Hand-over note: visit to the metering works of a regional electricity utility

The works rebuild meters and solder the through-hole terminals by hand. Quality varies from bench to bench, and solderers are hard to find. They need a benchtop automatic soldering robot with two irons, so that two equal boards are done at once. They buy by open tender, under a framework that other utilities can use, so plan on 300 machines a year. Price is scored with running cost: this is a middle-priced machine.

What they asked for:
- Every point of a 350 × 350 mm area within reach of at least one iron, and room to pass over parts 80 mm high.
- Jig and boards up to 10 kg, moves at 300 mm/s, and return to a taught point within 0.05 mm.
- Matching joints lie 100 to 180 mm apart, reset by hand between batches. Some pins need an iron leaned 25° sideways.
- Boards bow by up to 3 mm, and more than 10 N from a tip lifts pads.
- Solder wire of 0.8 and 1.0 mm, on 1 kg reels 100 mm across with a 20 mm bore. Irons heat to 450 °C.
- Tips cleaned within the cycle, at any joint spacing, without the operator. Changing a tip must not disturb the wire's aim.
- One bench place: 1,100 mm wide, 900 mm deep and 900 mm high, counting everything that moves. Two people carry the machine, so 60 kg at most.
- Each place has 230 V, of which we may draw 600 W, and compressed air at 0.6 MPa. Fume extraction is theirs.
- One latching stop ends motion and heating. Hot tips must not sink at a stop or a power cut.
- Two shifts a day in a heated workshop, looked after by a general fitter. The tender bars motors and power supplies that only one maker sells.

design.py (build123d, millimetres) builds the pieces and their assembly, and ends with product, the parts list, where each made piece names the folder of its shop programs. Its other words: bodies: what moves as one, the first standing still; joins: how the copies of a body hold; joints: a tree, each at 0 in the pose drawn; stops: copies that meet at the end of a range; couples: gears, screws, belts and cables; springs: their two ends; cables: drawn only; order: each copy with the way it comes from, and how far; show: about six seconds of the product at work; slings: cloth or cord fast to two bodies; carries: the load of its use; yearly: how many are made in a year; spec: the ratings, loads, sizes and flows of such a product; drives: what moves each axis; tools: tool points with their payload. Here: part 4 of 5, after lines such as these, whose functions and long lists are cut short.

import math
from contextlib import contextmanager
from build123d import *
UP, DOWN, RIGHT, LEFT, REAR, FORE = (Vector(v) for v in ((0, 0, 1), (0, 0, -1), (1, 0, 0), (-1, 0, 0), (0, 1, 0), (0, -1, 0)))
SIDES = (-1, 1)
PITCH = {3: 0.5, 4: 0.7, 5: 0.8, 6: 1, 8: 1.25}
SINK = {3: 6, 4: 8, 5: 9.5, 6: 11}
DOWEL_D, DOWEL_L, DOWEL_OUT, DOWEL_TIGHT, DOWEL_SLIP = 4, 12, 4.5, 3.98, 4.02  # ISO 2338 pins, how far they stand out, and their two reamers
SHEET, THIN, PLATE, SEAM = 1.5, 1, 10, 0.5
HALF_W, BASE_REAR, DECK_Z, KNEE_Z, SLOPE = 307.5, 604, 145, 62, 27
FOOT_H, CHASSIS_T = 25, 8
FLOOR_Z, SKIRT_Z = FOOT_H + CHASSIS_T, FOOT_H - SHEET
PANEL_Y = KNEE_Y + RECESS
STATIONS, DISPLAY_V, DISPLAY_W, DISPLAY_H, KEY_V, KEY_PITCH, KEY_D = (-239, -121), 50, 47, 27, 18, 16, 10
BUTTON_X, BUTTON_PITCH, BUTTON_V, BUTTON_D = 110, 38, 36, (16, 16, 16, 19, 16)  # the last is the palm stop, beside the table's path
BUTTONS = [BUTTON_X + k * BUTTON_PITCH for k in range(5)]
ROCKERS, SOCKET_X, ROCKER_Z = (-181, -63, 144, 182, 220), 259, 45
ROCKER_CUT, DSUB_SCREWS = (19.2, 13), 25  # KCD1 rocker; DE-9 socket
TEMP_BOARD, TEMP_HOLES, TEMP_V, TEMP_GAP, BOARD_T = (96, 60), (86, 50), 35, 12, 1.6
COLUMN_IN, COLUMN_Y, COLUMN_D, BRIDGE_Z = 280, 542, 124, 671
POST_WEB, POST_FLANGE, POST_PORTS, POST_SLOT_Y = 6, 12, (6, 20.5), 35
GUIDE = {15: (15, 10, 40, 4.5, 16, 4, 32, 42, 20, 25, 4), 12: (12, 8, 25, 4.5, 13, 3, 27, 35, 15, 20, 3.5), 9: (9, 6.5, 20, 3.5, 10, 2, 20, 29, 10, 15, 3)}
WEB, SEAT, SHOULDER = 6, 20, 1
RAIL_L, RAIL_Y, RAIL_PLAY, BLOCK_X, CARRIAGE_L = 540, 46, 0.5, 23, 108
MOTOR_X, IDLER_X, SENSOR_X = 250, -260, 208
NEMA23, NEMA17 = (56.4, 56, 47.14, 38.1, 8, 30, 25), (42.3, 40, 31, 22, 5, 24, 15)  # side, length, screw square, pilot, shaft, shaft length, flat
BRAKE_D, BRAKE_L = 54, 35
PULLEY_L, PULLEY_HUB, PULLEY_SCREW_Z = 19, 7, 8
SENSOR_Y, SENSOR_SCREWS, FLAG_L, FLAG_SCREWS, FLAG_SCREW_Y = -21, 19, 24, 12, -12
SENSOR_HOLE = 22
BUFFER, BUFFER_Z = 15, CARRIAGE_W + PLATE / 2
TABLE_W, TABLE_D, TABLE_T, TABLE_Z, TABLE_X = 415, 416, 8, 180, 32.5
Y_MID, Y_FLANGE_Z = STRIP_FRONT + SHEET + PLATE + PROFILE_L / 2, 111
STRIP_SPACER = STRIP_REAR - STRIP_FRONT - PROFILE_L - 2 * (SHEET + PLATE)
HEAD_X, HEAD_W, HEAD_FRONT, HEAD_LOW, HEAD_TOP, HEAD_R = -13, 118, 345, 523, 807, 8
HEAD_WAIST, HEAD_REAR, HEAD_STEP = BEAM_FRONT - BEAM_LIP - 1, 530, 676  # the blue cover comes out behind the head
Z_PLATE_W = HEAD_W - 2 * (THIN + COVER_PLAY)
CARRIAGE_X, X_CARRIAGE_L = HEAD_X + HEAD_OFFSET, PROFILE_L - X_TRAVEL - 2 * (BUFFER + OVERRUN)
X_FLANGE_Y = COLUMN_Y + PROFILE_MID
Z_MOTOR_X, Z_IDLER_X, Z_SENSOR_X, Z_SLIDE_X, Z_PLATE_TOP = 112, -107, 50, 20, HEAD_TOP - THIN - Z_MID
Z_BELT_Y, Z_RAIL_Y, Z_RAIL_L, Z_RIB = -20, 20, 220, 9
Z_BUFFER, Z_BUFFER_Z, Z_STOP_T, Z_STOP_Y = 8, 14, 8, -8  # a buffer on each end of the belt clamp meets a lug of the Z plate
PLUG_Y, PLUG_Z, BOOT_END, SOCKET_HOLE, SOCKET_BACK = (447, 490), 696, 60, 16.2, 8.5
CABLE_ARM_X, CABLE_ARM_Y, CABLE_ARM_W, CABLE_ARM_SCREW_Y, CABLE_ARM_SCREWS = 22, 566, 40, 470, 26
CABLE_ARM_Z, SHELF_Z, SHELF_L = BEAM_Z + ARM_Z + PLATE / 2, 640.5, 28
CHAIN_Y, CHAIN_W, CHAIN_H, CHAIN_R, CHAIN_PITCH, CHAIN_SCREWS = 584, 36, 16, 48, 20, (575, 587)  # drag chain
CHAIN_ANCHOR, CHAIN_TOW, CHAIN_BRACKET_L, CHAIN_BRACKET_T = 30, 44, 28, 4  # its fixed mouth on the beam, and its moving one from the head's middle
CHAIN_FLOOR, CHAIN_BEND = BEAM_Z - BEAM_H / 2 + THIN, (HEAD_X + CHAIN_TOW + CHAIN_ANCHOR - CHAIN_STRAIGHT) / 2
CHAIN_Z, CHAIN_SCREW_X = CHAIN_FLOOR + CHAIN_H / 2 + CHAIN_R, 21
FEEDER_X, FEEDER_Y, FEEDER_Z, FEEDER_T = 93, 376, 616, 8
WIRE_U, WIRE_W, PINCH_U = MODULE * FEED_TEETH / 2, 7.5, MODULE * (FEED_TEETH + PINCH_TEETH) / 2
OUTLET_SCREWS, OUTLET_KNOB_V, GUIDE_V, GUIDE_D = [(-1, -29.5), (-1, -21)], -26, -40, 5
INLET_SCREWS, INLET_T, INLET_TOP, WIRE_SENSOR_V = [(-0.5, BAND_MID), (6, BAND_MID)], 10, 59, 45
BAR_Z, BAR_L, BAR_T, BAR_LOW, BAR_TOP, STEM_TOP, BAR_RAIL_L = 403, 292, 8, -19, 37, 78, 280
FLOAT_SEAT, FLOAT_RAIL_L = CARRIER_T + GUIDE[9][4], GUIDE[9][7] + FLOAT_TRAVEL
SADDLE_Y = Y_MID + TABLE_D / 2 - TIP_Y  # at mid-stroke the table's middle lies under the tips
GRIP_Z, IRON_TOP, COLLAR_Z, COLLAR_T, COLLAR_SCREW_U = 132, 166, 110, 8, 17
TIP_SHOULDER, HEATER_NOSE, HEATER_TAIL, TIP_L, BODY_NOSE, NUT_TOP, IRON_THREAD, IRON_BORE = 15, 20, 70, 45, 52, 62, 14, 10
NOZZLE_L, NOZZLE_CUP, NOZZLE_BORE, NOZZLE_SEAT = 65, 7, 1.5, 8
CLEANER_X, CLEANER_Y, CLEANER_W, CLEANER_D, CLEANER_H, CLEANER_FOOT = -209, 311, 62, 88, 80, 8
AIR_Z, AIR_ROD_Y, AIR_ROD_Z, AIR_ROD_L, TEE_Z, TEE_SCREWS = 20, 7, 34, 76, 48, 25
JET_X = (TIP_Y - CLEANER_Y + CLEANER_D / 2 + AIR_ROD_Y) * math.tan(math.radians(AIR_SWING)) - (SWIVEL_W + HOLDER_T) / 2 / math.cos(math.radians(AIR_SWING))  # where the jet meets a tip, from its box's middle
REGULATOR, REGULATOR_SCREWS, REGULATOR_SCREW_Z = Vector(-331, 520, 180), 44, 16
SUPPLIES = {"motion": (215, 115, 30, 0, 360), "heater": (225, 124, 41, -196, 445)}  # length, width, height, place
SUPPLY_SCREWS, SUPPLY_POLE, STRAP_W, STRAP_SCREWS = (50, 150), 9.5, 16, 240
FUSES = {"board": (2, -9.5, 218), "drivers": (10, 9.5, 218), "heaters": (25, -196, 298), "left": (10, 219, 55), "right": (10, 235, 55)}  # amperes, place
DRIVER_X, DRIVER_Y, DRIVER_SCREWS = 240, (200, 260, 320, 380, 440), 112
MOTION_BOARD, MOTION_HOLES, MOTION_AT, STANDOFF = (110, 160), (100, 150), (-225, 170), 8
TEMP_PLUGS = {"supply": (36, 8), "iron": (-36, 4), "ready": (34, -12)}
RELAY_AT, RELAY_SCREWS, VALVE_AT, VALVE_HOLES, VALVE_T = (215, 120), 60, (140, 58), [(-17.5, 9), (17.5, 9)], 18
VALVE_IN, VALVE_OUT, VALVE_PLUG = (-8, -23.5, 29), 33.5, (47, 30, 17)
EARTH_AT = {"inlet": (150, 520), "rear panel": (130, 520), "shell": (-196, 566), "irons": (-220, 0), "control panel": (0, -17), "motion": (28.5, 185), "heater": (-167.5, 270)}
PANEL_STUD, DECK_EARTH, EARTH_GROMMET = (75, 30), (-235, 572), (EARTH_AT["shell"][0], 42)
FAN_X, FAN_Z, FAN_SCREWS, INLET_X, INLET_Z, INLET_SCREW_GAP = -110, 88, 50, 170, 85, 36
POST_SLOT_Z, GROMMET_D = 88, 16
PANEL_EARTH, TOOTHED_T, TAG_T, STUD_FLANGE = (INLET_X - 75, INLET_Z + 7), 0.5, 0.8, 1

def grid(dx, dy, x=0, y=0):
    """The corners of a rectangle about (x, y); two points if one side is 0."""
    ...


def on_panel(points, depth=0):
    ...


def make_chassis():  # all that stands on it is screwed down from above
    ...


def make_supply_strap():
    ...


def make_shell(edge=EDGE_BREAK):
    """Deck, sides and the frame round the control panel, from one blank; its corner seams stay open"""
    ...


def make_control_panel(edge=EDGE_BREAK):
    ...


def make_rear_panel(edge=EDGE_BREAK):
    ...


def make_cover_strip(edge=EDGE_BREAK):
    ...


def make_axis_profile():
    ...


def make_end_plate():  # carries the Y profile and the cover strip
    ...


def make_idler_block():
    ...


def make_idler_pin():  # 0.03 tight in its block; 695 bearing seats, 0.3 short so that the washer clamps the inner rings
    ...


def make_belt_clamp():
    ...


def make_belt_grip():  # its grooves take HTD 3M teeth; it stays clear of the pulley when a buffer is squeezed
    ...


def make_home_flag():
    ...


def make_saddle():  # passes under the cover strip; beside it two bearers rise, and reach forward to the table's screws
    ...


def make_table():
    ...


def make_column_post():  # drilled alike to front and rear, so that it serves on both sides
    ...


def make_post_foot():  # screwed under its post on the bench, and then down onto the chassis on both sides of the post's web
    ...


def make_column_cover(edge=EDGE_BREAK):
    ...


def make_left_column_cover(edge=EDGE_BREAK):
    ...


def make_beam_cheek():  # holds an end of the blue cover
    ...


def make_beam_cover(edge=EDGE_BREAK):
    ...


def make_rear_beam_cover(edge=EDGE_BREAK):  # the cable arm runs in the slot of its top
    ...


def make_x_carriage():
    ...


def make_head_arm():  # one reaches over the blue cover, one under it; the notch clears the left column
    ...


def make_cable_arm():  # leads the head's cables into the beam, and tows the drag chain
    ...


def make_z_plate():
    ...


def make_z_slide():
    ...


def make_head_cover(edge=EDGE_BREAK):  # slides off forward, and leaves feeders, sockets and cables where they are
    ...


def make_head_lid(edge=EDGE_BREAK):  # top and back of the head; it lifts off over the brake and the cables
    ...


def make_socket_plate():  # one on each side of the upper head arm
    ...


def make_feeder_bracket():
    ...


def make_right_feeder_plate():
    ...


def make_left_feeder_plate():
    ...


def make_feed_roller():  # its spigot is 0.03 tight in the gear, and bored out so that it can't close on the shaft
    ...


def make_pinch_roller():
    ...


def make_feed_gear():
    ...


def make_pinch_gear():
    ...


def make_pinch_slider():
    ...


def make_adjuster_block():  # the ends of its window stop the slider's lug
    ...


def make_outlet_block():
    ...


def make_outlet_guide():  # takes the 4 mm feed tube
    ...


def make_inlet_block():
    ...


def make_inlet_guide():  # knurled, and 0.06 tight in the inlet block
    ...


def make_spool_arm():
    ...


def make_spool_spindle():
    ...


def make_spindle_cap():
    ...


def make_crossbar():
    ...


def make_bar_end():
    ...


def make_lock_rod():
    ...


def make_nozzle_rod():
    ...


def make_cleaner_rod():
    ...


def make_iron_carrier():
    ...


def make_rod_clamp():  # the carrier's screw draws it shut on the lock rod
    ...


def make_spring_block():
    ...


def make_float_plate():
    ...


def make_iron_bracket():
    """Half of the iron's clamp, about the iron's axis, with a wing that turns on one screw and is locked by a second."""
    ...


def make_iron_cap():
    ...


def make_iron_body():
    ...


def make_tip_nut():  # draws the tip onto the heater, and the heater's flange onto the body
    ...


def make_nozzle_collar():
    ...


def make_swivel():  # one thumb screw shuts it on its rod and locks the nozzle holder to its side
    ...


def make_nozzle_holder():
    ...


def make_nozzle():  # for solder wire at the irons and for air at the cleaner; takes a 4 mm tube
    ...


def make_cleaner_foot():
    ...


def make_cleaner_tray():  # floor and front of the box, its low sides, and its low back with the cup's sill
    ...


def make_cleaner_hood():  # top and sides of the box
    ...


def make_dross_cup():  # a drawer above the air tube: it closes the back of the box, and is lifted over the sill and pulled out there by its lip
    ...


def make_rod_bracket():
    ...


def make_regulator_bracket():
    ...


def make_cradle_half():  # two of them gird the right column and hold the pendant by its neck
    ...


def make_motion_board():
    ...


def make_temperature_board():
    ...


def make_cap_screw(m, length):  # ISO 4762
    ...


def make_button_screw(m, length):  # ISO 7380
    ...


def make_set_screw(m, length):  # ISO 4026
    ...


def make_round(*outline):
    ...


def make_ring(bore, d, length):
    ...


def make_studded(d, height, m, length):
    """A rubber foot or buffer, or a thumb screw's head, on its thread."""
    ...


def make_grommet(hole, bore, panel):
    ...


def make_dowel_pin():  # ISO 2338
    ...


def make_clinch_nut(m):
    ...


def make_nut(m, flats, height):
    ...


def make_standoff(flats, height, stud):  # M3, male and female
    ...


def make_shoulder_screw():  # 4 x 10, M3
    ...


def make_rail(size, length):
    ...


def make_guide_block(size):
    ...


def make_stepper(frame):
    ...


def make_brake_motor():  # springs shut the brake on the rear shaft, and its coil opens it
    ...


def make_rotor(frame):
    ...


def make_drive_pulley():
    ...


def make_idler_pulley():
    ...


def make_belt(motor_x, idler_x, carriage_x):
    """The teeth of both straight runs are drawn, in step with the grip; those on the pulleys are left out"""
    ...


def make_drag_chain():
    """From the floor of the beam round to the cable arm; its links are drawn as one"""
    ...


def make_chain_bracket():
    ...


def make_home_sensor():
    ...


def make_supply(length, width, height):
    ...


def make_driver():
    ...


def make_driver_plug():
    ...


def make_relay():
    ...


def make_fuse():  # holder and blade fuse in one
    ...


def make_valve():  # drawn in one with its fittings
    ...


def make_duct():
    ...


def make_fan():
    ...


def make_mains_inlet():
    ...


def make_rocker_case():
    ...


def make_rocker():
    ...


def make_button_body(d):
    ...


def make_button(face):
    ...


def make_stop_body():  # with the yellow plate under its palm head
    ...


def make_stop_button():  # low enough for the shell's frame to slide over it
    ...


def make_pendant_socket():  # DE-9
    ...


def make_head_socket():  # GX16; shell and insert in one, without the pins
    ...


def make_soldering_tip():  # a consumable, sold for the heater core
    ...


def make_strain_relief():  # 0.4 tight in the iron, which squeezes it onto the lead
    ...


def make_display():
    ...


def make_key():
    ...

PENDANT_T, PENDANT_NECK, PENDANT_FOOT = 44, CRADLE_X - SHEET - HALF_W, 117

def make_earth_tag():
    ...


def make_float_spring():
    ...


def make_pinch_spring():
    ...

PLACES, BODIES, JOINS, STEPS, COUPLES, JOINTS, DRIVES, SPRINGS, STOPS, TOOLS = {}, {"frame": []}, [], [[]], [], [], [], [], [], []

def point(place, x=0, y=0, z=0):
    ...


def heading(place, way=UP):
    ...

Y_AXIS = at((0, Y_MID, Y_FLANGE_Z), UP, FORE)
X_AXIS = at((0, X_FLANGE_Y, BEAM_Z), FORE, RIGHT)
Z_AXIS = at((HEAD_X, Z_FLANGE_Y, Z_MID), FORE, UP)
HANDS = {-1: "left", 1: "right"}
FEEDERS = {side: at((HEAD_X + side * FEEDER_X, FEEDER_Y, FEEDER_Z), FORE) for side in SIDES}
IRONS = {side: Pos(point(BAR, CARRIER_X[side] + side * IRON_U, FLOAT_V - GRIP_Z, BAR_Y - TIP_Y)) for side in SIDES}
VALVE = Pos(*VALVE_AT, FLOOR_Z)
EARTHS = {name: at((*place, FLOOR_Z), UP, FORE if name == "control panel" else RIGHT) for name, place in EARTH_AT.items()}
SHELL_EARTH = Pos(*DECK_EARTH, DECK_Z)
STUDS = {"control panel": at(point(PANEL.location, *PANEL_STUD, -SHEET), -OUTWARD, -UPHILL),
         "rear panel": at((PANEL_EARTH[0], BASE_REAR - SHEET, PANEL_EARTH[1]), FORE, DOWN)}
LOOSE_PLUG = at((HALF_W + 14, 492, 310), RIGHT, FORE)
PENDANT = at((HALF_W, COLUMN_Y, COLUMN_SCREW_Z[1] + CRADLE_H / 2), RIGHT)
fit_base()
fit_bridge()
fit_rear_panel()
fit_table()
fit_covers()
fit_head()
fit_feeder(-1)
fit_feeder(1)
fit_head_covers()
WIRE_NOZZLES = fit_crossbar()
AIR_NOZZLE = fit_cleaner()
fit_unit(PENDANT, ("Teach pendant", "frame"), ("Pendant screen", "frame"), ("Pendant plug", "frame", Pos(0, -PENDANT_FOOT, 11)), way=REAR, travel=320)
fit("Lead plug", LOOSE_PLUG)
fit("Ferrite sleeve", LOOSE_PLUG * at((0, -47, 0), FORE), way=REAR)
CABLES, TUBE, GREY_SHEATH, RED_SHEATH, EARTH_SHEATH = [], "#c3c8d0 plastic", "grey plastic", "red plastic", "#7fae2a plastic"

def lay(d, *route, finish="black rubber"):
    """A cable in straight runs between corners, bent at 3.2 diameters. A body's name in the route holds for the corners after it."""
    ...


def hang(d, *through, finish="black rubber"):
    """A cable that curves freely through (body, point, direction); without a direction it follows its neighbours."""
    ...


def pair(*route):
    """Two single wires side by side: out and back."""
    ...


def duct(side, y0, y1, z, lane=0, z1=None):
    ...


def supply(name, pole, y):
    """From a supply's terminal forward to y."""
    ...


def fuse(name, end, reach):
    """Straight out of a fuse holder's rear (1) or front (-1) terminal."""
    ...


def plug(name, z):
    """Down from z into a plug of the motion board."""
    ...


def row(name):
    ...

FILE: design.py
def driver(k, terminal, arch, z):
    """From a driver's terminal in an arch down to the height z beside the duct."""
    x, y, down = DRIVER_X + terminal, DRIVER_Y[k], 160 - (arch - 120)
    return (x, y, DRIVER_TOP), (x, y, arch), (down, y, arch), (down, y, z)


def rocker(k, tab, y):
    return (ROCKERS[k] + 7 * tab, PANEL_Y + 19, ROCKER_Z), (ROCKERS[k] + 7 * tab, y, ROCKER_Z)


def behind_panel(x, v, depth, reach):
    return [point(place) for place in on_panel([(x, v)], depth) + on_panel([(x, v)], depth + reach)]


def controller(k, name, reach=24):
    u, v = TEMP_PLUGS[name]
    return behind_panel(STATIONS[k] + u, TEMP_V + v, SHEET + TEMP_GAP + BOARD_T, reach)


def column(lane, z):
    """From the right duct through the post's lower slot, up its channel and through its upper slot into the beam."""
    layer, shift = lane % 3, 6 * (lane // 3 - 1)
    x, low, high = COLUMN_IN + 11.5 + 5.5 * layer, 96 - 7 * layer, 554 + 7 * layer
    front, rear = COLUMN_Y - POST_SLOT_Y + shift, COLUMN_Y + POST_SLOT_Y + shift
    return (185, 500, z), (245, front, low), (x, front, low), (x, front, 200), (x, rear, 420), (x, rear, high), (255, rear, high)


def rolling_loop(lane, aside=0):
    """Along the floor of the rear beam cover and through the drag chain; then, tied in two rows of three, up the middle of the slot and over the cable arm into the head."""
    y, row, layer = CHAIN_Y + LANE * (lane - 2.5) + aside, lane // 3, LANE * (lane % 3) + aside
    side, high, arm = CHAIN_R * math.tan(math.radians(22.5)), CHAIN_Z + CHAIN_R, CABLE_ARM_Z + 5 + layer
    loop = [(CHAIN_BEND - u, y, CHAIN_Z + w) for u, w in ((side, -CHAIN_R), (CHAIN_R, -side), (CHAIN_R, side), (side, CHAIN_R))]
    riser, x = HEAD_X + CHAIN_TOW + 17 + LANE * row, HEAD_X + CABLE_ARM_X + LANE * (row - 0.5)
    return (215, y, CHAIN_Z - CHAIN_R), *loop, "head", (riser, y, high), (riser, CABLE_ARM_Y + 7.5 + layer, arm), (x, HEAD_REAR - 2 * row, arm), (x, HEAD_REAR - 10, arm)


def head_socket(side, k, lane):
    return (rolling_loop(lane)[-1][0], PLUG_Y[k], PLUG_Z), (HEAD_X + side * (Z_PLATE_W / 2 - SOCKET_BACK), PLUG_Y[k], PLUG_Z)


def boot(side, k):
    return "head", (HEAD_X + side * (Z_PLATE_W / 2 + BOOT_END), PLUG_Y[k], PLUG_Z), RIGHT * side


def tag(place, reach):
    """Straight out of a ring terminal's barrel."""
    return [point(place, 0, y, 3) for y in (16, reach)]


def sensor_lead(axis, x, way, depth):
    return [point(axis, x + way * u, SENSOR_Y, w) for u, w in ((SENSOR_SCREWS / 2 + 3.5, WEB + 2), (SENSOR_HOLE, WEB + 2), (SENSOR_HOLE, -depth))]


LANE, LOW, DRIVER_TOP, RELAY_Z = 5.2, FLOOR_Z + 14, FLOOR_Z + 75, FLOOR_Z + 22
INLET_BACK, (RELAY_X, RELAY_Y) = BASE_REAR - 24, RELAY_AT

# Mains and earth
lay(5.5, (INLET_X + 7, INLET_BACK, INLET_Z), (INLET_X + 7, 540, INLET_Z), (140, 540, 43), *duct(1, 540, 24, 43, 6, ROCKER_Z), *rocker(4, 1, 24)[::-1])
lay(5.5, *rocker(4, 0, 16), *duct(1, 16, 220, ROCKER_Z, -6, LOW), *supply("motion", 4, 220)[::-1])
lay(5.5, *supply("motion", -4, 220), *duct(-1, 220, 300, LOW), *supply("heater", 4, 300)[::-1])
lay(3, (INLET_X, INLET_BACK, INLET_Z + 7), (INLET_X, EARTH_AT["inlet"][1] + 40, INLET_Z + 7), *tag(EARTHS["inlet"], 40)[::-1], finish=EARTH_SHEATH)
for name, stud in STUDS.items():
    lay(3, *tag(stud, 35), *tag(EARTHS[name], 35)[::-1], finish=EARTH_SHEATH)
for name in SUPPLIES:
    lay(3, *supply(name, 3, EARTH_AT[name][1] + 50), *tag(EARTHS[name], 26)[::-1], finish=EARTH_SHEATH)
lay(3, *tag(EARTHS["shell"], 20), *[(EARTH_GROMMET[0], BASE_REAR + y, EARTH_GROMMET[1]) for y in (-7, 13)], *tag(SHELL_EARTH, BASE_REAR + 13 - DECK_EARTH[1])[::-1], finish=EARTH_SHEATH)
for k in (0, 1):  # each iron cable's earth core
    lay(2, *controller(k, "iron"), *tag(EARTHS["irons"], 30)[::-1], finish=EARTH_SHEATH)

# 24 V: from a fuse at each output to the motion board, and through the stop relay to the drivers and to each heater's fuse and rocker
for d, source, pole, name in ((4, "motion", -1, "board"), (5, "motion", 1, "drivers"), (6, "heater", 0, "heaters")):
    lay(d, supply(source, pole, 0)[0], fuse(name, 1, 0)[0], finish=RED_SHEATH)
lay(3.5, *fuse("board", -1, 21), *duct(-1, 180, 220, LOW, 0, 63), *plug("supply", 63), finish=RED_SHEATH)
lay(5, *fuse("drivers", -1, 21), *duct(1, 180, RELAY_Y, LOW, 0, RELAY_Z), (RELAY_X - 17, RELAY_Y, RELAY_Z), finish=RED_SHEATH)
lay(5, (RELAY_X + 8, RELAY_Y + 15, FLOOR_Z + 36), (RELAY_X + 8, RELAY_Y + 15, 128), (DRIVER_X, DRIVER_Y[0] - 4, 128), (DRIVER_X, DRIVER_Y[0] - 4, DRIVER_TOP), finish=RED_SHEATH)
for near, far in zip(DRIVER_Y, DRIVER_Y[1:]):
    lay(5, (DRIVER_X, near + 1, DRIVER_TOP), (DRIVER_X, near + 1, 126), (DRIVER_X, far - 4, 126), (DRIVER_X, far - 4, DRIVER_TOP), finish=RED_SHEATH)
lay(6, *fuse("heaters", -1, 21), *duct(-1, 260, 140, LOW, 0, 43), (RELAY_X - 17, 140, 43), finish=RED_SHEATH)
for k, hand in enumerate(HANDS.values()):
    hang(5, ("frame", (RELAY_X + 4 + 10 * k, RELAY_Y - 25, LOW), FORE), ("frame", fuse(hand, 1, 0)[0], FORE), finish=RED_SHEATH)
    lay(5, *fuse(hand, -1, 4), (FUSES[hand][1], 9 - 6 * k, RELAY_Z), *rocker(k, 1, 9 - 6 * k)[::-1], finish=RED_SHEATH)
    lay(5, *rocker(k, 0, -6), (ROCKERS[k] - 40, 18, 40), *controller(k, "supply", 46)[::-1], finish=RED_SHEATH)

# Step and direction to the drivers; buttons, rockers, pendant, ready lines, valve, relay and fan
for k in range(5):
    lay(3.5, *driver(k, -32, 122, 63), *duct(1, DRIVER_Y[k], row(f"step {k + 1}"), 63, 4 * k - 8), *plug(f"step {k + 1}", 63), finish=GREY_SHEATH)
PANEL_LEADS = [behind_panel(x + 3 * tab, BUTTON_V, {16: 33, 19: 37}[d], 14) for x, d in zip(BUTTONS, BUTTON_D) for tab in SIDES]
PANEL_LEADS += [rocker(k, tab, 0) for k in (2, 3) for tab in (0, 1)]
for k, (tab, back) in enumerate(PANEL_LEADS):
    (x, y, z), pad_point = plug("panel", 78 + k % 2 * 3)
    x += 1.5 * (k - 6.5)
    lay(1.5, tab, back, (back[0], 42, z), (back[0], y, z), (x, y, z), (x, y, pad_point[2]), finish=GREY_SHEATH)
lay(3.5, (SOCKET_X, PANEL_Y + SHEET + 10, ROCKER_Z), (SOCKET_X, 0, ROCKER_Z), (SOCKET_X + 12, 60, 86), (SOCKET_X + 12, row("pendant"), 86), *plug("pendant", 86), finish=GREY_SHEATH)
for k, hand in enumerate(HANDS.values()):
    lay(3, *controller(k, "ready"), *plug(f"{hand} ready", 68), finish=GREY_SHEATH)
COIL = point(VALVE, *VALVE_PLUG)
pair(COIL, (*COIL[:2], 58), (COIL[0], row("valve"), 58), *plug("valve", 58))
pair((RELAY_X - 17, row("relay"), 58), *plug("relay", 58))
pair((FAN_X + 12, BASE_REAR - SHEET - 25, FAN_Z - 28), (FAN_X + 12, row("fan"), 58), *plug("fan", 58))

# Axis motors and home sensors
lay(5, *driver(0, 32, 134, 52), *duct(1, DRIVER_Y[0], 160, 52, 2), (0, 160, 61), point(Y_AXIS, MOTOR_X - NEMA23[0] / 2 - 5, 0, 6 - NEMA23[1]))
lay(2.5, *sensor_lead(Y_AXIS, SENSOR_X, -1, Y_FLANGE_Z - 58), (SENSOR_Y, row("Y home"), 58), *plug("Y home", 58), finish=GREY_SHEATH)
X_SOCKET = point(X_AXIS, MOTOR_X - NEMA23[0] / 2 - 5, 0, 6 - NEMA23[1])
lay(5, *driver(1, 32, 134, 52), *duct(1, DRIVER_Y[1], 500, 52, -5), *column(8, 52), (198, X_SOCKET[1], 568), (198, *X_SOCKET[1:]), X_SOCKET)
lay(2.5, *plug("X home", 58)[::-1], *duct(1, row("X home"), 500, 58, -12), *column(2, 58), (215, 565, 568), (SENSOR_X - SENSOR_HOLE, 565, 568),
    *sensor_lead(X_AXIS, SENSOR_X, -1, 565 - X_FLANGE_Y)[::-1], finish=GREY_SHEATH)
Z_DRIVE = Z_AXIS * Pos(0, Z_BELT_Y, 0)
Z_SOCKET = point(Z_DRIVE, Z_MOTOR_X - NEMA23[0] / 2 - 5, 0, 6 - NEMA23[1])
lay(5, *driver(2, 32, 134, 52), *duct(1, DRIVER_Y[2], 500, 52, 2), *column(3, 52), *rolling_loop(2), (*Z_SOCKET[:2], PLUG_Z), Z_SOCKET)
lay(2.5, *plug("head sensors", 58)[::-1], *duct(1, row("head sensors"), 500, 58, -9), *column(4, 58), *rolling_loop(5, -1.3),
    *sensor_lead(Z_DRIVE, Z_SENSOR_X, 1, 25)[::-1], finish=GREY_SHEATH)
BRAKE_LEAD = point(Z_DRIVE, Z_MOTOR_X - BRAKE_D / 2, 0, -NEMA23[1] - BRAKE_L / 2)
lay(2.5, *plug("brake", 67)[::-1], *duct(1, row("brake"), 500, 67, -9), *column(5, 67), *rolling_loop(5, 1.3), (*BRAKE_LEAD[:2], PLUG_Z + 8), BRAKE_LEAD, finish=RED_SHEATH)

# To the sockets on the head
for k, side in enumerate(SIDES):
    lay(5, *driver(3 + k, 32, 134, 45), *duct(1, DRIVER_Y[3 + k], 500, 45, 6 * k - 6), *column(7 * k, 45), *rolling_loop(3 * k), *head_socket(side, 1, 3 * k))
    lay(2, "head", rolling_loop(5, -1.3)[-1], *head_socket(side, 1, 5), finish=GREY_SHEATH)  # the wire sensor's cores out of the head sensor cable
    start = controller(k, "iron")
    lay(5, *start, (start[1][0], 62, 53), *duct(-1, 62, 500, 53, 6 * k - 3), *column(1 + 5 * k, 53), *rolling_loop(1 + 3 * k), *head_socket(side, 0, 1 + 3 * k))

# Iron leads, feeder leads and feed tubes hang free
IRON_LEADS = {-1: [(-168, 420, 682), (-172, 350, 596), (-202, 325, 484), (-172, 320, 445), (-108, 330, 468)], 1: [(184, 420, 646), (219, 355, 522), (184, 335, 479), (85, 330, 467)]}
MOTOR_LEADS = {-1: [(-212, 498, 706), (-259, 475, 686), (-216, 442, 662), (-180, 440, 630)], 1: [(176, 462, 652), (168, 432, 614)]}
SENSOR_LEADS = {-1: [(-200, 450, 697), (-220, 430, 652), (-200, 410, 630), (-170, 404, 660)], 1: [(185, 455, 644), (165, 425, 594), (140, 402, 600), (130, 400, 655)]}
FEED_TUBES = {-1: [(-141, 320, 458), (-170, 235, 398), (-137, 210, 385)], 1: [(108, 350, 497), (148, 280, 472), (107, 222, 443), (65, 228, 398)]}
for side, hand in HANDS.items():
    feeder, iron = FEEDERS[side], f"{hand} iron"
    hang(5, boot(side, 0), *[("head", p) for p in IRON_LEADS[side][:-3]], *[(iron, p) for p in IRON_LEADS[side][-3:]],
         (iron, point(IRONS[side], z=IRON_TOP + 13), DOWN), (iron, point(IRONS[side], z=HEATER_TAIL), DOWN))
    hang(5, boot(side, 1), *[("head", p) for p in MOTOR_LEADS[side]], ("head", point(feeder, side * (NEMA17[0] / 2 + 5), 0, 6 - FEEDER_T - NEMA17[1]), LEFT * side))
    hang(3, boot(side, 1), *[("head", p) for p in SENSOR_LEADS[side]], ("head", point(feeder, -side * 6, WIRE_SENSOR_V, -20), LEFT * side),
         ("head", point(feeder, -side * 20, WIRE_SENSOR_V, -6), FORE), ("head", point(feeder, -side * 6, WIRE_SENSOR_V, WIRE_W), RIGHT * side))
    nozzle = WIRE_NOZZLES[side]
    hang(4, *[("head", point(feeder, side * WIRE_U, GUIDE_V - v, WIRE_W), DOWN) for v in (10, 25)], *[(iron, p) for p in FEED_TUBES[side]],
         *[(iron, point(nozzle, z=NOZZLE_L + z), heading(nozzle, DOWN)) for z in (3, -8)], finish=TUBE)

# Air: regulator to valve, on to the cleaner and up to its nozzle
ELBOW, PORT_Z, AIR_Y = point(VALVE, *VALVE_IN), REGULATOR.Z - 18, COLUMN_Y + POST_SLOT_Y
lay(6, (REGULATOR.X, REGULATOR.Y - 32, PORT_Z), (REGULATOR.X, 455, PORT_Z),
    *[(x, y, POST_SLOT_Z + 2.5) for x, y in ((-356, 455), (-356, AIR_Y), (-200, AIR_Y), (-135, 530), (-135, 150))], (-135, 112, 87), (ELBOW[0], 112, 87), (*ELBOW[:2], 87), ELBOW, finish=TUBE)
OUTLET, AIR_IN, BOX_FRONT = point(VALVE, 0, VALVE_OUT, VALVE_T / 2), DECK_Z + CLEANER_FOOT + AIR_Z, CLEANER_Y - CLEANER_D / 2
lay(4, OUTLET, (OUTLET[0], 133, OUTLET[2]),
    *[(x, y, POST_SLOT_Z - 2.5) for x, y in ((OUTLET[0], 133), (-132.8, 133), (-132.8, 532.2), (-200, AIR_Y + 2.2), (-358.2, AIR_Y + 2.2), (-358.2, 446))],
    (-335, 422.2, AIR_IN), (CLEANER_X, 412.2, AIR_IN), (CLEANER_X, BOX_FRONT + 14, AIR_IN), finish=TUBE)
hang(4, ("frame", (CLEANER_X, BOX_FRONT - 13, AIR_IN), FORE), ("frame", (CLEANER_X - 10, BOX_FRONT - 55, AIR_IN + 8)), ("frame", (CLEANER_X - 24, BOX_FRONT - 82, AIR_IN + 50)),
     *[("frame", point(AIR_NOZZLE, z=NOZZLE_L + v), heading(AIR_NOZZLE, DOWN)) for v in (2, -8)], finish=TUBE)

hang(4.5, ("frame", point(PENDANT, 0, -PENDANT_FOOT - 42, 11), DOWN), ("frame", (334, 512, 329)), ("frame", (348, 474, 385)), ("frame", (312, 460, 505), UP), ("frame", (311, 477, 522.5), REAR),
     ("frame", (311, 494, 505), DOWN), ("frame", point(LOOSE_PLUG, 0, -85), DOWN), ("frame", point(LOOSE_PLUG, 0, -42), DOWN))


# ---------------------------------------------------------------- Pieces

ALUMINIUM, GREY, EXTRUDED = ("aluminium 6061-T6", "aluminium"), ("aluminium 6061-T6", "grey anodised aluminium"), ("aluminium 6063-T6", "aluminium")
WHITE, BLUE, BLACK = (("steel DC01", f"{colour} paint") for colour in ("#dde1de", "#15449a", "black"))
STAINLESS, HARD, ZINC = ("stainless steel 303", "stainless steel"), ("steel C45", "blackened steel"), ("steel DC01", "zinc steel")
ACETAL, BOARD, OXIDE = ("acetal (POM)", "#c9ced6 plastic"), ("FR4", "green plastic"), ("steel DC01", "blackened steel")
MADE = {
    ALUMINIUM: ["Chassis", "End plate", "Idler block", "Belt clamp", "Belt grip", "Saddle", "Beam cheek", "X carriage", "Head arm", "Z plate", "Z slide",
        "Feeder bracket", "Right feeder plate", "Left feeder plate", "Pinch slider", "Outlet block", "Spool arm", "Spindle cap", "Crossbar", "Bar end",
        "Iron carrier", "Rod clamp", "Spring block", "Float plate", "Iron cap", "Nozzle collar", "Swivel", "Nozzle holder", "Cleaner foot", "Rod bracket", "Post foot"],
    GREY: ["Table", "Adjuster block", "Spool spindle", "Iron bracket"],
    EXTRUDED: ["Axis profile", "Column post"],
    WHITE: ["Shell", "Rear panel", "Cover strip", "Column cover", "Left column cover", "Rear beam cover", "Head cover", "Head lid", "Cradle half", "Socket plate"],
    BLUE: ["Control panel", "Beam cover"],
    BLACK: ["Cleaner tray", "Cleaner hood", "Regulator bracket", "Cable arm", "Home flag"],
    STAINLESS: ["Idler pin", "Feed roller", "Pinch roller", "Outlet guide", "Inlet guide", "Lock rod", "Nozzle rod", "Cleaner rod", "Nozzle", "Iron body",
        "Tip nut"],
    HARD: ["Feed gear", "Pinch gear"],
    ACETAL: ["Inlet block"],
    ZINC: ["Supply strap"],
    BOARD: ["Motion board", "Temperature board"],
    OXIDE: ["Dross cup"],
}


def thread(d, a, b, male=False, pitch=None):
    """A thread between two points, or between two heights on the z axis."""
    a, b = ([0, 0, v] if isinstance(v, (int, float)) else list(v) for v in (a, b))
    return [{"male": male, "d": d, "pitch": pitch or PITCH[d], "from": a, "to": b}]


def threads(d, points, z0, z1):
    return [t for p in points for t in thread(d, (*p, z0), (*p, z1))]


def bought(name, material, finish, grams, tapped=None, **more):
    return {"bought": name, "material": material, "finish": finish, "grams": grams, **({"threads": tapped} if tapped else {}), **more}


def guide(name, size, length):
    height, *_, dx, dy, deep = GUIDE[size][4:]
    unit = f"profile rail and carriage miniature {size}, standard, {length} long, {({15: 4.61, 12: 2.84, 9: 1.86})[size]} kN"
    per_mm, grams = {15: (1.06, 59), 12: (0.65, 34), 9: (0.38, 16)}[size]
    return {f"{name} rail": bought(unit, "bearing steel", "ground steel", round(per_mm * length)),
            f"{name} guide block": bought(unit, "bearing steel", "ground steel", grams, threads(3, grid(dx, dy), height, height - deep))}


def connector(name, pins):
    plug = f"GX16 cable plug, {pins} pins, 5 A a pin, with boot"
    return {f"{name} socket": bought(f"GX16 panel socket, {pins} pins, 5 A a pin", "zinc", "nickel", 12, thread(16, -SHEET, 10.5, True, 1)),
            f"{name} plug": bought(plug, "zinc", "nickel", 16, thread(16, 4.5, 10.5, pitch=1)), f"{name} plug boot": bought(plug, "rubber", "black rubber", 4)}


def button(name, d, action):
    unit = f"stainless push button switch M{d}, {action}, 3 A"
    return {f"{name} button body": bought(unit, "stainless steel", "stainless steel", d, thread(d, 0, -15, True, 1)), f"{name} button": bought(unit, "stainless steel", "chrome", 3)}


AXIS_MOTOR, FEEDER_MOTOR = "hybrid stepper motor 57HS56 (NEMA 23) with lead socket, shaft 8 x 30, 2.8 A, 1.2 N m", "hybrid stepper motor 42HS40 (NEMA 17) with lead socket, 1.5 A, 0.42 N m"
BRAKE_MOTOR = f"{AXIS_MOTOR}, with spring-applied brake 1 N m, 24 V 5 W"
DRIVER, ROCKER = "two-phase stepper driver 20 to 50 V, 4.2 A", "red rocker switch 21 x 15, cut-out 19.2 x 13, 1-pole, two tabs, 10 A at 250 V AC and at 24 V DC"
AIR_SET, TEACH = "filter regulator G1/4 with gauge, 0.05 to 0.85 MPa", "teach pendant with RS232 lead, 5 V"
CHAIN = "plastic drag chain, inside 12 x 32, bend radius 48, with tapped end brackets"
PALM_STOP = "emergency stop switch for a 16 mm hole, red 40 mm palm head, yellow plate, latching, turned to release, normally closed, 3 A"
SCREW_KINDS = {"Cap": ("ISO4762", "blackened steel"), "Button": ("ISO7380", "stainless steel"), "Set": ("ISO4026", "blackened steel")}
PIECES = {
    **{name: {"folder": name.lower().replace(" ", "_"), "material": material, "finish": finish} for (material, finish), names in MADE.items() for name in names},
    **{name: {"bought": f"{standard} {name.split()[-1]}", "finish": finish} for name in PLACES for kind, (standard, finish) in SCREW_KINDS.items() if name.startswith(f"{kind} screw")},
    **{f"Thumb screw M{m}x{length}": bought(f"knurled thumb screw M{m} x {length}", "stainless steel", "stainless steel", m, thread(m, 0, -length, True)) for m, length in ((3, 6), (3, 20), (3, 25), (4, 16))},
    "Thumb nut": bought("knurled thumb nut M3, high type", "stainless steel", "stainless steel", 2, thread(3, 0, 7.5)),
    **guide("Long", 15, RAIL_L), **guide("Z", 15, Z_RAIL_L), **guide("Crossbar", 12, BAR_RAIL_L), **guide("Float", 9, FLOAT_RAIL_L),
    **button("Push", 16, "momentary"), **button("Start", 19, "momentary"),
    "Stop button body": bought(PALM_STOP, "PC", "#e3b505 plastic", 18, thread(16, 0, -15, True, 1)), "Stop button": bought(PALM_STOP, "PC", "#c4161c plastic", 12),
    **{f"Button nut M{d}": bought(f"panel nut M{d} x 1", "brass", "nickel", d / 8, thread(d, 0, 3, pitch=1)) for d in (16, 19)},
    "Shoulder screw": bought("ground fitting screw, shoulder 4 by 10 long, thread M3 by 5", "steel", "ground steel", 2, thread(3, 0, -5, True)),
    "Washer M3": {"bought": "ISO7089 M3"}, "Nut M3": {"bought": "ISO4032 M3"}, "Clinch nut M3": {"bought": "CLINCH M3"}, "Clinch nut M4": {"bought": "CLINCH M4"},
    "Idler bearing inner ring": {"bought": "BEARING 695"}, "Idler bearing outer ring": {"bought": "BEARING 695"},
    "Board standoff": bought("hexagon standoff M3 x 8, male and female", "brass", "brass", 2, thread(3, 0, -6, True) + thread(3, STANDOFF, 2)),
    "Weld standoff": bought("tapped weld stud 6 x 12, M3", "mild steel", "steel", 2, thread(3, 0, 8)),
    "Jack screw": bought("D-sub jack screw M3", "brass", "nickel", 1, thread(3, 0, -5, True)),
    "Strip spacer": bought(f"aluminium spacer 8 x 4.3 x {STRIP_SPACER:g}", "aluminium", "aluminium", 2),
    "Bearing spacer": bought("aluminium spacer 7 x 5.1 x 11", "aluminium", "aluminium", 0.5),
    "Rubber foot": bought("rubber foot with stud 40 x 25, M8 x 23, 72 kg", "rubber", "black rubber", 55, thread(8, 0, -23, True)),
    "Long axis buffer": bought("rubber buffer with stud 15 x 15, M4 x 10", "rubber", "black rubber", 5, thread(4, 0, -10, True)),
    "Z buffer": bought("rubber buffer with stud 8 x 8, M3 x 6", "rubber", "black rubber", 1, thread(3, 0, -6, True)),
    "Grommet": bought("rubber grommet for a 16 mm hole, 1 mm panel", "rubber", "black rubber", 1),
    "Tube grommet": bought("rubber grommet for an 8 mm hole, 1.5 mm panel", "rubber", "black rubber", 0.5),
    "Drag chain": bought(CHAIN, "PA6", "black plastic", 80),
    "Chain bracket": bought(CHAIN, "PA6", "black plastic", 7, threads(3, [(CHAIN_SCREW_X, y - CHAIN_Y) for y in CHAIN_SCREWS], 0, CHAIN_BRACKET_T)),
    "Cable bush": bought("rubber grommet for a 9.5 mm hole, 6 mm panel", "rubber", "black rubber", 0.3),
    "Toothed washer": bought("toothed lock washer DIN 6798 A4.3", "spring steel", "zinc steel", 0.2), "Nut M4": {"bought": "ISO4032 M4"},
    "Axis motor": bought(AXIS_MOTOR, "laminated steel", "black paint", 490), "Axis motor rotor": bought(AXIS_MOTOR, "steel", "ground steel", 210),
    "Brake motor": bought(BRAKE_MOTOR, "laminated steel", "black paint", 820), "Brake motor rotor": bought(BRAKE_MOTOR, "steel", "ground steel", 210),
    "Feeder motor": bought(FEEDER_MOTOR, "laminated steel", "black paint", 210, threads(3, grid(NEMA17[2], NEMA17[2]), 0, -4.5)),
    "Feeder motor rotor": bought(FEEDER_MOTOR, "steel", "ground steel", 70),
    "Drive pulley": bought("timing pulley HTD 3M, 20 teeth, 15 mm belt, bore 8", "aluminium 6061", "aluminium", 14,
                           thread(3, (4, 0, PULLEY_SCREW_Z), (8, 0, PULLEY_SCREW_Z)) + thread(3, (0, 4, PULLEY_SCREW_Z), (0, 8, PULLEY_SCREW_Z))),
    "Idler pulley": bought("timing idler pulley HTD 3M, 20 teeth, 15 mm belt, for two 695 bearings", "aluminium 6061", "aluminium", 8),
    **{f"{axis} belt": bought(f"timing belt HTD 3M, 3 mm pitch, 15 wide, {length} long, steel cords", "rubber", "black rubber", length // 25)
       for axis, length in (("Y", 1080), ("X", 1080), ("Z", 498))},
    "Pinch bush": bought("sintered bronze bush 4 x 8 x 8", "sintered bronze", "bronze", 2),
    "Dowel pin": {"bought": f"ISO2338 {DOWEL_D}x{DOWEL_L}"},
    **{f"{name} spring": {"folder": f"{name.lower()}_spring", "material": "spring steel", "finish": "blackened steel"} for name in ("Float", "Pinch")},
    "Home sensor": bought("slotted photoelectric home switch, 5 mm gap, 5 to 24 V, NPN", "PBT", "black plastic", 4),
    "Wire sensor": bought("reflective photoelectric sensor M4, 5 to 24 V, NPN", "stainless steel", "stainless steel", 1, thread(4, 0, -12, True)),
    "Heater": bought("soldering heater core 6 mm with flange and type K thermocouple, 24 V 200 W", "stainless steel", "stainless steel", 12),
    "Soldering tip": bought("robot soldering tip for a 6 mm heater core, 1.2 mm point, copper with 500 um of iron, chromed, point tinned", "copper", "dark nickel", 14),
    "Strain relief": bought("silicone cable sleeve for a 16 mm bore", "silicone", "black rubber", 2),
    **{f"Fuse {amperes} A": bought(f"blade fuse ISO 8820-3, {amperes} A, 32 V DC, in a 30 A screw-down holder", "PA6", "black plastic", 14) for amperes, *_ in FUSES.values()},
    "Motion supply": bought("caged switching power supply, 230 V in, 24 V 350 W out", "aluminium", "aluminium", 760, threads(4, grid(*SUPPLY_SCREWS), 0, 5.5)),
    "Heater supply": bought("caged switching power supply, 230 V in, 24 V 600 W out", "aluminium", "aluminium", 980, threads(4, grid(*SUPPLY_SCREWS), 0, 5.5)),
    "Stepper driver": bought(DRIVER, "aluminium", "black paint", 210), "Driver terminal plug": bought(DRIVER, "PA6", "green plastic", 20),
    "Stop relay": bought("power relay, two poles of 30 A, coil 24 V DC", "PBT", "dark grey plastic", 85),
    "Air valve": bought("pneumatic solenoid valve 3/2, G1/8, 24 V DC 3 W, closed at rest", "aluminium", "aluminium", 120),
    "Wire duct": bought("self-adhesive slotted wire duct 40 x 40 with lid, 460 long", "PVC", "#9fb2bd plastic", 110),
    "Fan": bought("axial fan 60 x 60 x 25, 24 V 2 W, 38 m3/h", "PBT", "black plastic", 60, threads(4, grid(FAN_SCREWS, FAN_SCREWS), 25, 0)),
    "Mains inlet": bought("mains inlet IEC 60320 C14 with 6.3 A fuse, flange 44 x 36", "PA6", "black plastic", 18),
    "Earth stud": bought("weld stud M4 x 10, ISO 13918 PT, steel 4.8, copper plated", "mild steel S235", "copper plated steel", 0.9, thread(4, 2, 10, True)),
    "Earth terminal": bought("ring terminal M4, 1.5 mm2", "copper", "tin", 1),
    "Rocker switch case": bought(ROCKER, "PA6", "black plastic", 3.2), "Rocker": bought(ROCKER, "PC", "#9c1a1f plastic", 1.1),
    "Pendant socket": bought("D-sub socket DE-9 with clinch nuts", "steel", "nickel", 7, threads(3, grid(DSUB_SCREWS, 0), 0, -3)),
    "Temperature display": bought("three-digit LED display module, two-wire bus, 5 V, with grey filter", "PC", "#353a4d plastic", 12),
    "Key switch": bought("tact switch 12 x 12 with round cap", "PA6", "#1b2c44 plastic", 2),
    **connector("Head", 7), **connector("Feeder", 8),  # an iron's plug and a feeder's don't go into each other's socket
    "Socket nut": bought("thin panel nut M16 x 1", "brass", "nickel", 1.4, thread(16, 0, 2, pitch=1)),
    "Union nut": bought("hex lock nut M12x1, 15 across flats, 2.5 high", "brass", "nickel", 2, thread(12, 0, 2.5, pitch=1)),
    "Filter regulator": bought(AIR_SET, "aluminium", "black paint", 230, thread(28, 0, 11, True, 1.5)), "Regulator lock ring": bought(AIR_SET, "ABS", "#a3122f plastic", 1),
    "Regulator nut": bought("panel nut M28 x 1.5", "acetal", "black plastic", 4, thread(28, 0, 8, pitch=1.5)),
    "Bulkhead union": bought("push-in bulkhead union M12 x 1 for 4 mm tube", "brass", "nickel", 16, thread(12, 0, -14, True, 1)),
    "Teach pendant": bought(TEACH, "ABS", "#a9aea9 paint", 380), "Pendant screen": bought(TEACH, "acrylic", "#33292b plastic", 20),
    "Pendant plug": bought(TEACH, "PVC", "#1c1f55 plastic", 20), "Lead plug": bought("moulded D-sub plug DE-9", "PVC", "#1c1f55 plastic", 20),
    "Ferrite sleeve": bought("moulded ferrite sleeve 18 x 32", "ferrite", "black plastic", 20),
}
PIECES["Iron body"]["threads"] = thread(IRON_THREAD, BODY_NOSE, NUT_TOP - 1, True, 1)
PIECES["Tip nut"]["threads"] = thread(IRON_THREAD, NUT_TOP, BODY_NOSE - 2, pitch=1)

# Taught points: the tips on a board that lies on the table, and each tip in the cleaner's jet
SOLDER_Z, CLEAN_Z = TABLE_Z + BOARD_T - point(IRONS[1])[2], -37
CLEAN_X = [round(CLEANER_X + JET_X - point(IRONS[side])[0], 1) for side in SIDES]


def placed(name, piece):
    return [place * piece for place in PLACES[name]]


if __name__ == "__main__":
    assembly = Compound(children=[
        *placed("Chassis", make_chassis()),  # Chassis
        *placed("End plate", make_end_plate()),  # End plate
        *placed("Idler block", make_idler_block()),  # Idler block
        *placed("Belt clamp", make_belt_clamp()),  # Belt clamp
        *placed("Belt grip", make_belt_grip()),  # Belt grip
        *placed("Saddle", make_saddle()),  # Saddle
        *placed("Beam cheek", make_beam_cheek()),  # Beam cheek
        *placed("X carriage", make_x_carriage()),  # X carriage
        *placed("Head arm", make_head_arm()),  # Head arm
        *placed("Z plate", make_z_plate()),  # Z plate
        *placed("Z slide", make_z_slide()),  # Z slide
        *placed("Feeder bracket", make_feeder_bracket()),  # Feeder bracket
        *placed("Right feeder plate", make_right_feeder_plate()),  # Right feeder plate
        *placed("Left feeder plate", make_left_feeder_plate()),  # Left feeder plate
        *placed("Pinch slider", make_pinch_slider()),  # Pinch slider
        *placed("Outlet block", make_outlet_block()),  # Outlet block
        *placed("Spool arm", make_spool_arm()),  # Spool arm
        *placed("Spindle cap", make_spindle_cap()),  # Spindle cap
        *placed("Crossbar", make_crossbar()),  # Crossbar
        *placed("Bar end", make_bar_end()),  # Bar end
        *placed("Iron carrier", make_iron_carrier()),  # Iron carrier
        *placed("Rod clamp", make_rod_clamp()),  # Rod clamp
        *placed("Spring block", make_spring_block()),  # Spring block
        *placed("Float plate", make_float_plate()),  # Float plate
        *placed("Iron cap", make_iron_cap()),  # Iron cap
        *placed("Nozzle collar", make_nozzle_collar()),  # Nozzle collar
        *placed("Swivel", make_swivel()),  # Swivel
        *placed("Nozzle holder", make_nozzle_holder()),  # Nozzle holder
        *placed("Cleaner foot", make_cleaner_foot()),  # Cleaner foot
        *placed("Rod bracket", make_rod_bracket()),  # Rod bracket
        *placed("Post foot", make_post_foot()),  # Post foot
        *placed("Table", make_table()),  # Table
        *placed("Adjuster block", make_adjuster_block()),  # Adjuster block
        *placed("Spool spindle", make_spool_spindle()),  # Spool spindle
        *placed("Iron bracket", make_iron_bracket()),  # Iron bracket
        *placed("Axis profile", make_axis_profile()),  # Axis profile
        *placed("Column post", make_column_post()),  # Column post
        *placed("Shell", make_shell()),  # Shell
        *placed("Rear panel", make_rear_panel()),  # Rear panel
        *placed("Cover strip", make_cover_strip()),  # Cover strip
        *placed("Column cover", make_column_cover()),  # Column cover
        *placed("Left column cover", make_left_column_cover()),  # Left column cover
        *placed("Rear beam cover", make_rear_beam_cover()),  # Rear beam cover
        *placed("Head cover", make_head_cover()),  # Head cover
        *placed("Head lid", make_head_lid()),  # Head lid
        *placed("Cradle half", make_cradle_half()),  # Cradle half
        *placed("Socket plate", make_socket_plate()),  # Socket plate
        *placed("Supply strap", make_supply_strap()),  # Supply strap
        *placed("Control panel", make_control_panel()),  # Control panel
        *placed("Beam cover", make_beam_cover()),  # Beam cover
        *placed("Cleaner tray", make_cleaner_tray()),  # Cleaner tray
        *placed("Cleaner hood", make_cleaner_hood()),  # Cleaner hood
        *placed("Regulator bracket", make_regulator_bracket()),  # Regulator bracket
        *placed("Cable arm", make_cable_arm()),  # Cable arm
        *placed("Home flag", make_home_flag()),  # Home flag
        *placed("Idler pin", make_idler_pin()),  # Idler pin
        *placed("Feed roller", make_feed_roller()),  # Feed roller
        *placed("Pinch roller", make_pinch_roller()),  # Pinch roller
        *placed("Outlet guide", make_outlet_guide()),  # Outlet guide

        *placed("Inlet guide", make_inlet_guide()),  # Inlet guide
        *placed("Lock rod", make_lock_rod()),  # Lock rod
        *placed("Nozzle rod", make_nozzle_rod()),  # Nozzle rod
        *placed("Cleaner rod", make_cleaner_rod()),  # Cleaner rod
        *placed("Nozzle", make_nozzle()),  # Nozzle
        *placed("Iron body", make_iron_body()),  # Iron body
        *placed("Tip nut", make_tip_nut()),  # Tip nut
        *placed("Feed gear", make_feed_gear()),  # Feed gear
        *placed("Pinch gear", make_pinch_gear()),  # Pinch gear
        *placed("Inlet block", make_inlet_block()),  # Inlet block
        *placed("Soldering tip", make_soldering_tip()),  # Soldering tip
        *placed("Motion board", make_motion_board()),  # Motion board
        *placed("Temperature board", make_temperature_board()),  # Temperature board
        *placed("Dross cup", make_dross_cup()),  # Dross cup
        *placed("Cap screw M3x6", make_cap_screw(3, 6)),  # Cap screw M3x6
        *placed("Cap screw M3x8", make_cap_screw(3, 8)),  # Cap screw M3x8
        *placed("Cap screw M3x10", make_cap_screw(3, 10)),  # Cap screw M3x10
        *placed("Cap screw M3x12", make_cap_screw(3, 12)),  # Cap screw M3x12
        *placed("Cap screw M3x16", make_cap_screw(3, 16)),  # Cap screw M3x16
        *placed("Cap screw M3x20", make_cap_screw(3, 20)),  # Cap screw M3x20
        *placed("Cap screw M3x25", make_cap_screw(3, 25)),  # Cap screw M3x25
        *placed("Cap screw M4x12", make_cap_screw(4, 12)),  # Cap screw M4x12
        *placed("Cap screw M4x16", make_cap_screw(4, 16)),  # Cap screw M4x16
        *placed("Cap screw M4x25", make_cap_screw(4, 25)),  # Cap screw M4x25
        *placed("Cap screw M5x12", make_cap_screw(5, 12)),  # Cap screw M5x12
        *placed("Cap screw M5x16", make_cap_screw(5, 16)),  # Cap screw M5x16
        *placed("Cap screw M5x20", make_cap_screw(5, 20)),  # Cap screw M5x20
        *placed("Cap screw M6x20", make_cap_screw(6, 20)),  # Cap screw M6x20
        *placed("Button screw M3x6", make_button_screw(3, 6)),  # Button screw M3x6
        *placed("Button screw M4x6", make_button_screw(4, 6)),  # Button screw M4x6
        *placed("Button screw M4x8", make_button_screw(4, 8)),  # Button screw M4x8
        *placed("Button screw M4x16", make_button_screw(4, 16)),  # Button screw M4x16
        *placed("Set screw M3x4", make_set_screw(3, 4)),  # Set screw M3x4
        *placed("Thumb screw M3x6", make_studded(10, 4, 3, 6)),  # Thumb screw M3x6
        *placed("Thumb screw M3x20", make_studded(8, 4, 3, 20)),  # Thumb screw M3x20
        *placed("Thumb screw M3x25", make_studded(8, 4, 3, 25)),  # Thumb screw M3x25
        *placed("Thumb nut", make_round((3, 0), (6, 0), (6, 5), (9, 5), (9, 7.5), (3, 7.5))),  # Thumb nut
        *placed("Thumb screw M4x16", make_studded(14, 5, 4, 16)),  # Thumb screw M4x16
        *placed("Shoulder screw", make_shoulder_screw()),  # Shoulder screw
        *placed("Dowel pin", make_dowel_pin()),  # Dowel pin
        *placed("Washer M3", make_ring(3.2, 7, 0.5)),  # Washer M3
        *placed("Nut M3", make_nut(3, 5.5, 2.4)),  # Nut M3
        *placed("Clinch nut M3", make_clinch_nut(3)),  # Clinch nut M3
        *placed("Clinch nut M4", make_clinch_nut(4)),  # Clinch nut M4
        *placed("Board standoff", make_standoff(5.5, STANDOFF, 6)),  # Board standoff
        *placed("Weld standoff", make_round((0, TEMP_GAP), (6, TEMP_GAP), (6, 0), (3, 0), (3, 8), (0, 8))),  # Weld standoff
        *placed("Jack screw", make_standoff(4.75, 5, 5)),  # Jack screw
        *placed("Strip spacer", make_ring(4.3, 8, STRIP_SPACER)),  # Strip spacer
        *placed("Rubber foot", make_studded(40, FOOT_H, 8, 23)),  # Rubber foot
        *placed("Long axis buffer", make_studded(BUFFER, BUFFER, 4, 10)),  # Long axis buffer
        *placed("Z buffer", make_studded(Z_BUFFER, Z_BUFFER, 3, 6)),  # Z buffer
        *placed("Grommet", make_grommet(GROMMET_D, 12, THIN)),  # Grommet
        *placed("Tube grommet", make_grommet(GROMMET_D / 2, 5, SHEET)),  # Tube grommet
        *placed("Cable bush", make_round((8, -1), (12, -1), (12, 0), (SINK[5], 0), (SINK[5], WEB), (11, WEB), (11, WEB + 0.4), (8, WEB + 0.4))),  # Cable bush
        *placed("Drag chain", make_drag_chain()),  # Drag chain
        *placed("Chain bracket", make_chain_bracket()),  # Chain bracket
        *placed("Toothed washer", make_ring(4.3, 8, TOOTHED_T)),  # Toothed washer
        *placed("Nut M4", make_nut(4, 7, 3.2)),  # Nut M4
        *placed("Long rail", make_rail(15, RAIL_L)),  # Long rail
        *placed("Long guide block", make_guide_block(15)),  # Long guide block
        *placed("Z rail", make_rail(15, Z_RAIL_L)),  # Z rail
        *placed("Z guide block", make_guide_block(15)),  # Z guide block
        *placed("Crossbar rail", make_rail(12, BAR_RAIL_L)),  # Crossbar rail
        *placed("Crossbar guide block", make_guide_block(12)),  # Crossbar guide block
        *placed("Float rail", make_rail(9, FLOAT_RAIL_L)),  # Float rail
        *placed("Float guide block", make_guide_block(9)),  # Float guide block
        *placed("Axis motor", make_stepper(NEMA23)),  # Axis motor
        *placed("Axis motor rotor", make_rotor(NEMA23)),  # Axis motor rotor
        *placed("Brake motor", make_brake_motor()),  # Brake motor
        *placed("Brake motor rotor", make_rotor(NEMA23)),  # Brake motor rotor
        *placed("Feeder motor", make_stepper(NEMA17)),  # Feeder motor
        *placed("Feeder motor rotor", make_rotor(NEMA17)),  # Feeder motor rotor
        *placed("Drive pulley", make_drive_pulley()),  # Drive pulley
        *placed("Idler pulley", make_idler_pulley()),  # Idler pulley
        *placed("Idler bearing inner ring", make_ring(5, 7.6, 4)),  # Idler bearing inner ring
        *placed("Idler bearing outer ring", make_ring(7.7, 13, 4)),  # Idler bearing outer ring
        *placed("Bearing spacer", make_ring(5.1, 7, PULLEY_L - 8)),  # Bearing spacer
        *placed("Y belt", make_belt(MOTOR_X, IDLER_X, Y_MID - SADDLE_Y)),  # Y belt
        *placed("X belt", make_belt(MOTOR_X, IDLER_X, CARRIAGE_X)),  # X belt
        *placed("Z belt", make_belt(Z_MOTOR_X, Z_IDLER_X, Z_SLIDE_X)),  # Z belt
        *placed("Pinch bush", make_ring(4.02, 8.03, 8)),  # Pinch bush
        *placed("Float spring", make_float_spring()),  # Float spring
        *placed("Pinch spring", make_pinch_spring()),  # Pinch spring
        *placed("Home sensor", make_home_sensor()),  # Home sensor
        *placed("Wire sensor", make_studded(5, 1, 4, 12)),  # Wire sensor
        *placed("Heater", make_round((0, HEATER_NOSE), (6, HEATER_NOSE), (6, BODY_NOSE - 1), (12, BODY_NOSE - 1), (12, BODY_NOSE), (9.8, BODY_NOSE), (9.8, HEATER_TAIL), (0, HEATER_TAIL))),  # Heater
        *placed("Strain relief", make_strain_relief()),  # Strain relief
        *placed("Motion supply", make_supply(*SUPPLIES["motion"][:3])),  # Motion supply
        *placed("Heater supply", make_supply(*SUPPLIES["heater"][:3])),  # Heater supply
        *placed("Stepper driver", make_driver()),  # Stepper driver
        *placed("Driver terminal plug", make_driver_plug()),  # Driver terminal plug
        *placed("Stop relay", make_relay()),  # Stop relay
        *placed("Fuse 2 A", make_fuse()),  # Fuse 2 A
        *placed("Fuse 10 A", make_fuse()),  # Fuse 10 A
        *placed("Fuse 25 A", make_fuse()),  # Fuse 25 A
        *placed("Air valve", make_valve()),  # Air valve
        *placed("Wire duct", make_duct()),  # Wire duct
        *placed("Fan", make_fan()),  # Fan
        *placed("Mains inlet", make_mains_inlet()),  # Mains inlet
        *placed("Earth terminal", make_earth_tag()),  # Earth terminal
        *placed("Earth stud", make_round((0, 0), (5.5, 0), (5.5, STUD_FLANGE), (4, STUD_FLANGE), (4, 10), (0, 10))),  # Earth stud
        *placed("Rocker switch case", make_rocker_case()),  # Rocker switch case
        *placed("Rocker", make_rocker()),  # Rocker
        *placed("Push button body", make_button_body(16)),  # Push button body
        *placed("Push button", make_button(12)),  # Push button
        *placed("Stop button body", make_stop_body()),  # Stop button body
        *placed("Stop button", make_stop_button()),  # Stop button
        *placed("Start button body", make_button_body(19)),  # Start button body
        *placed("Start button", make_button(14.5)),  # Start button
        *placed("Button nut M16", make_nut(16, 19, 3)),  # Button nut M16
        *placed("Button nut M19", make_nut(19, 22, 3)),  # Button nut M19
        *placed("Pendant socket", make_pendant_socket()),  # Pendant socket
        *placed("Temperature display", make_display()),  # Temperature display
        *placed("Key switch", make_key()),  # Key switch
        *placed("Head socket", make_head_socket()),  # Head socket
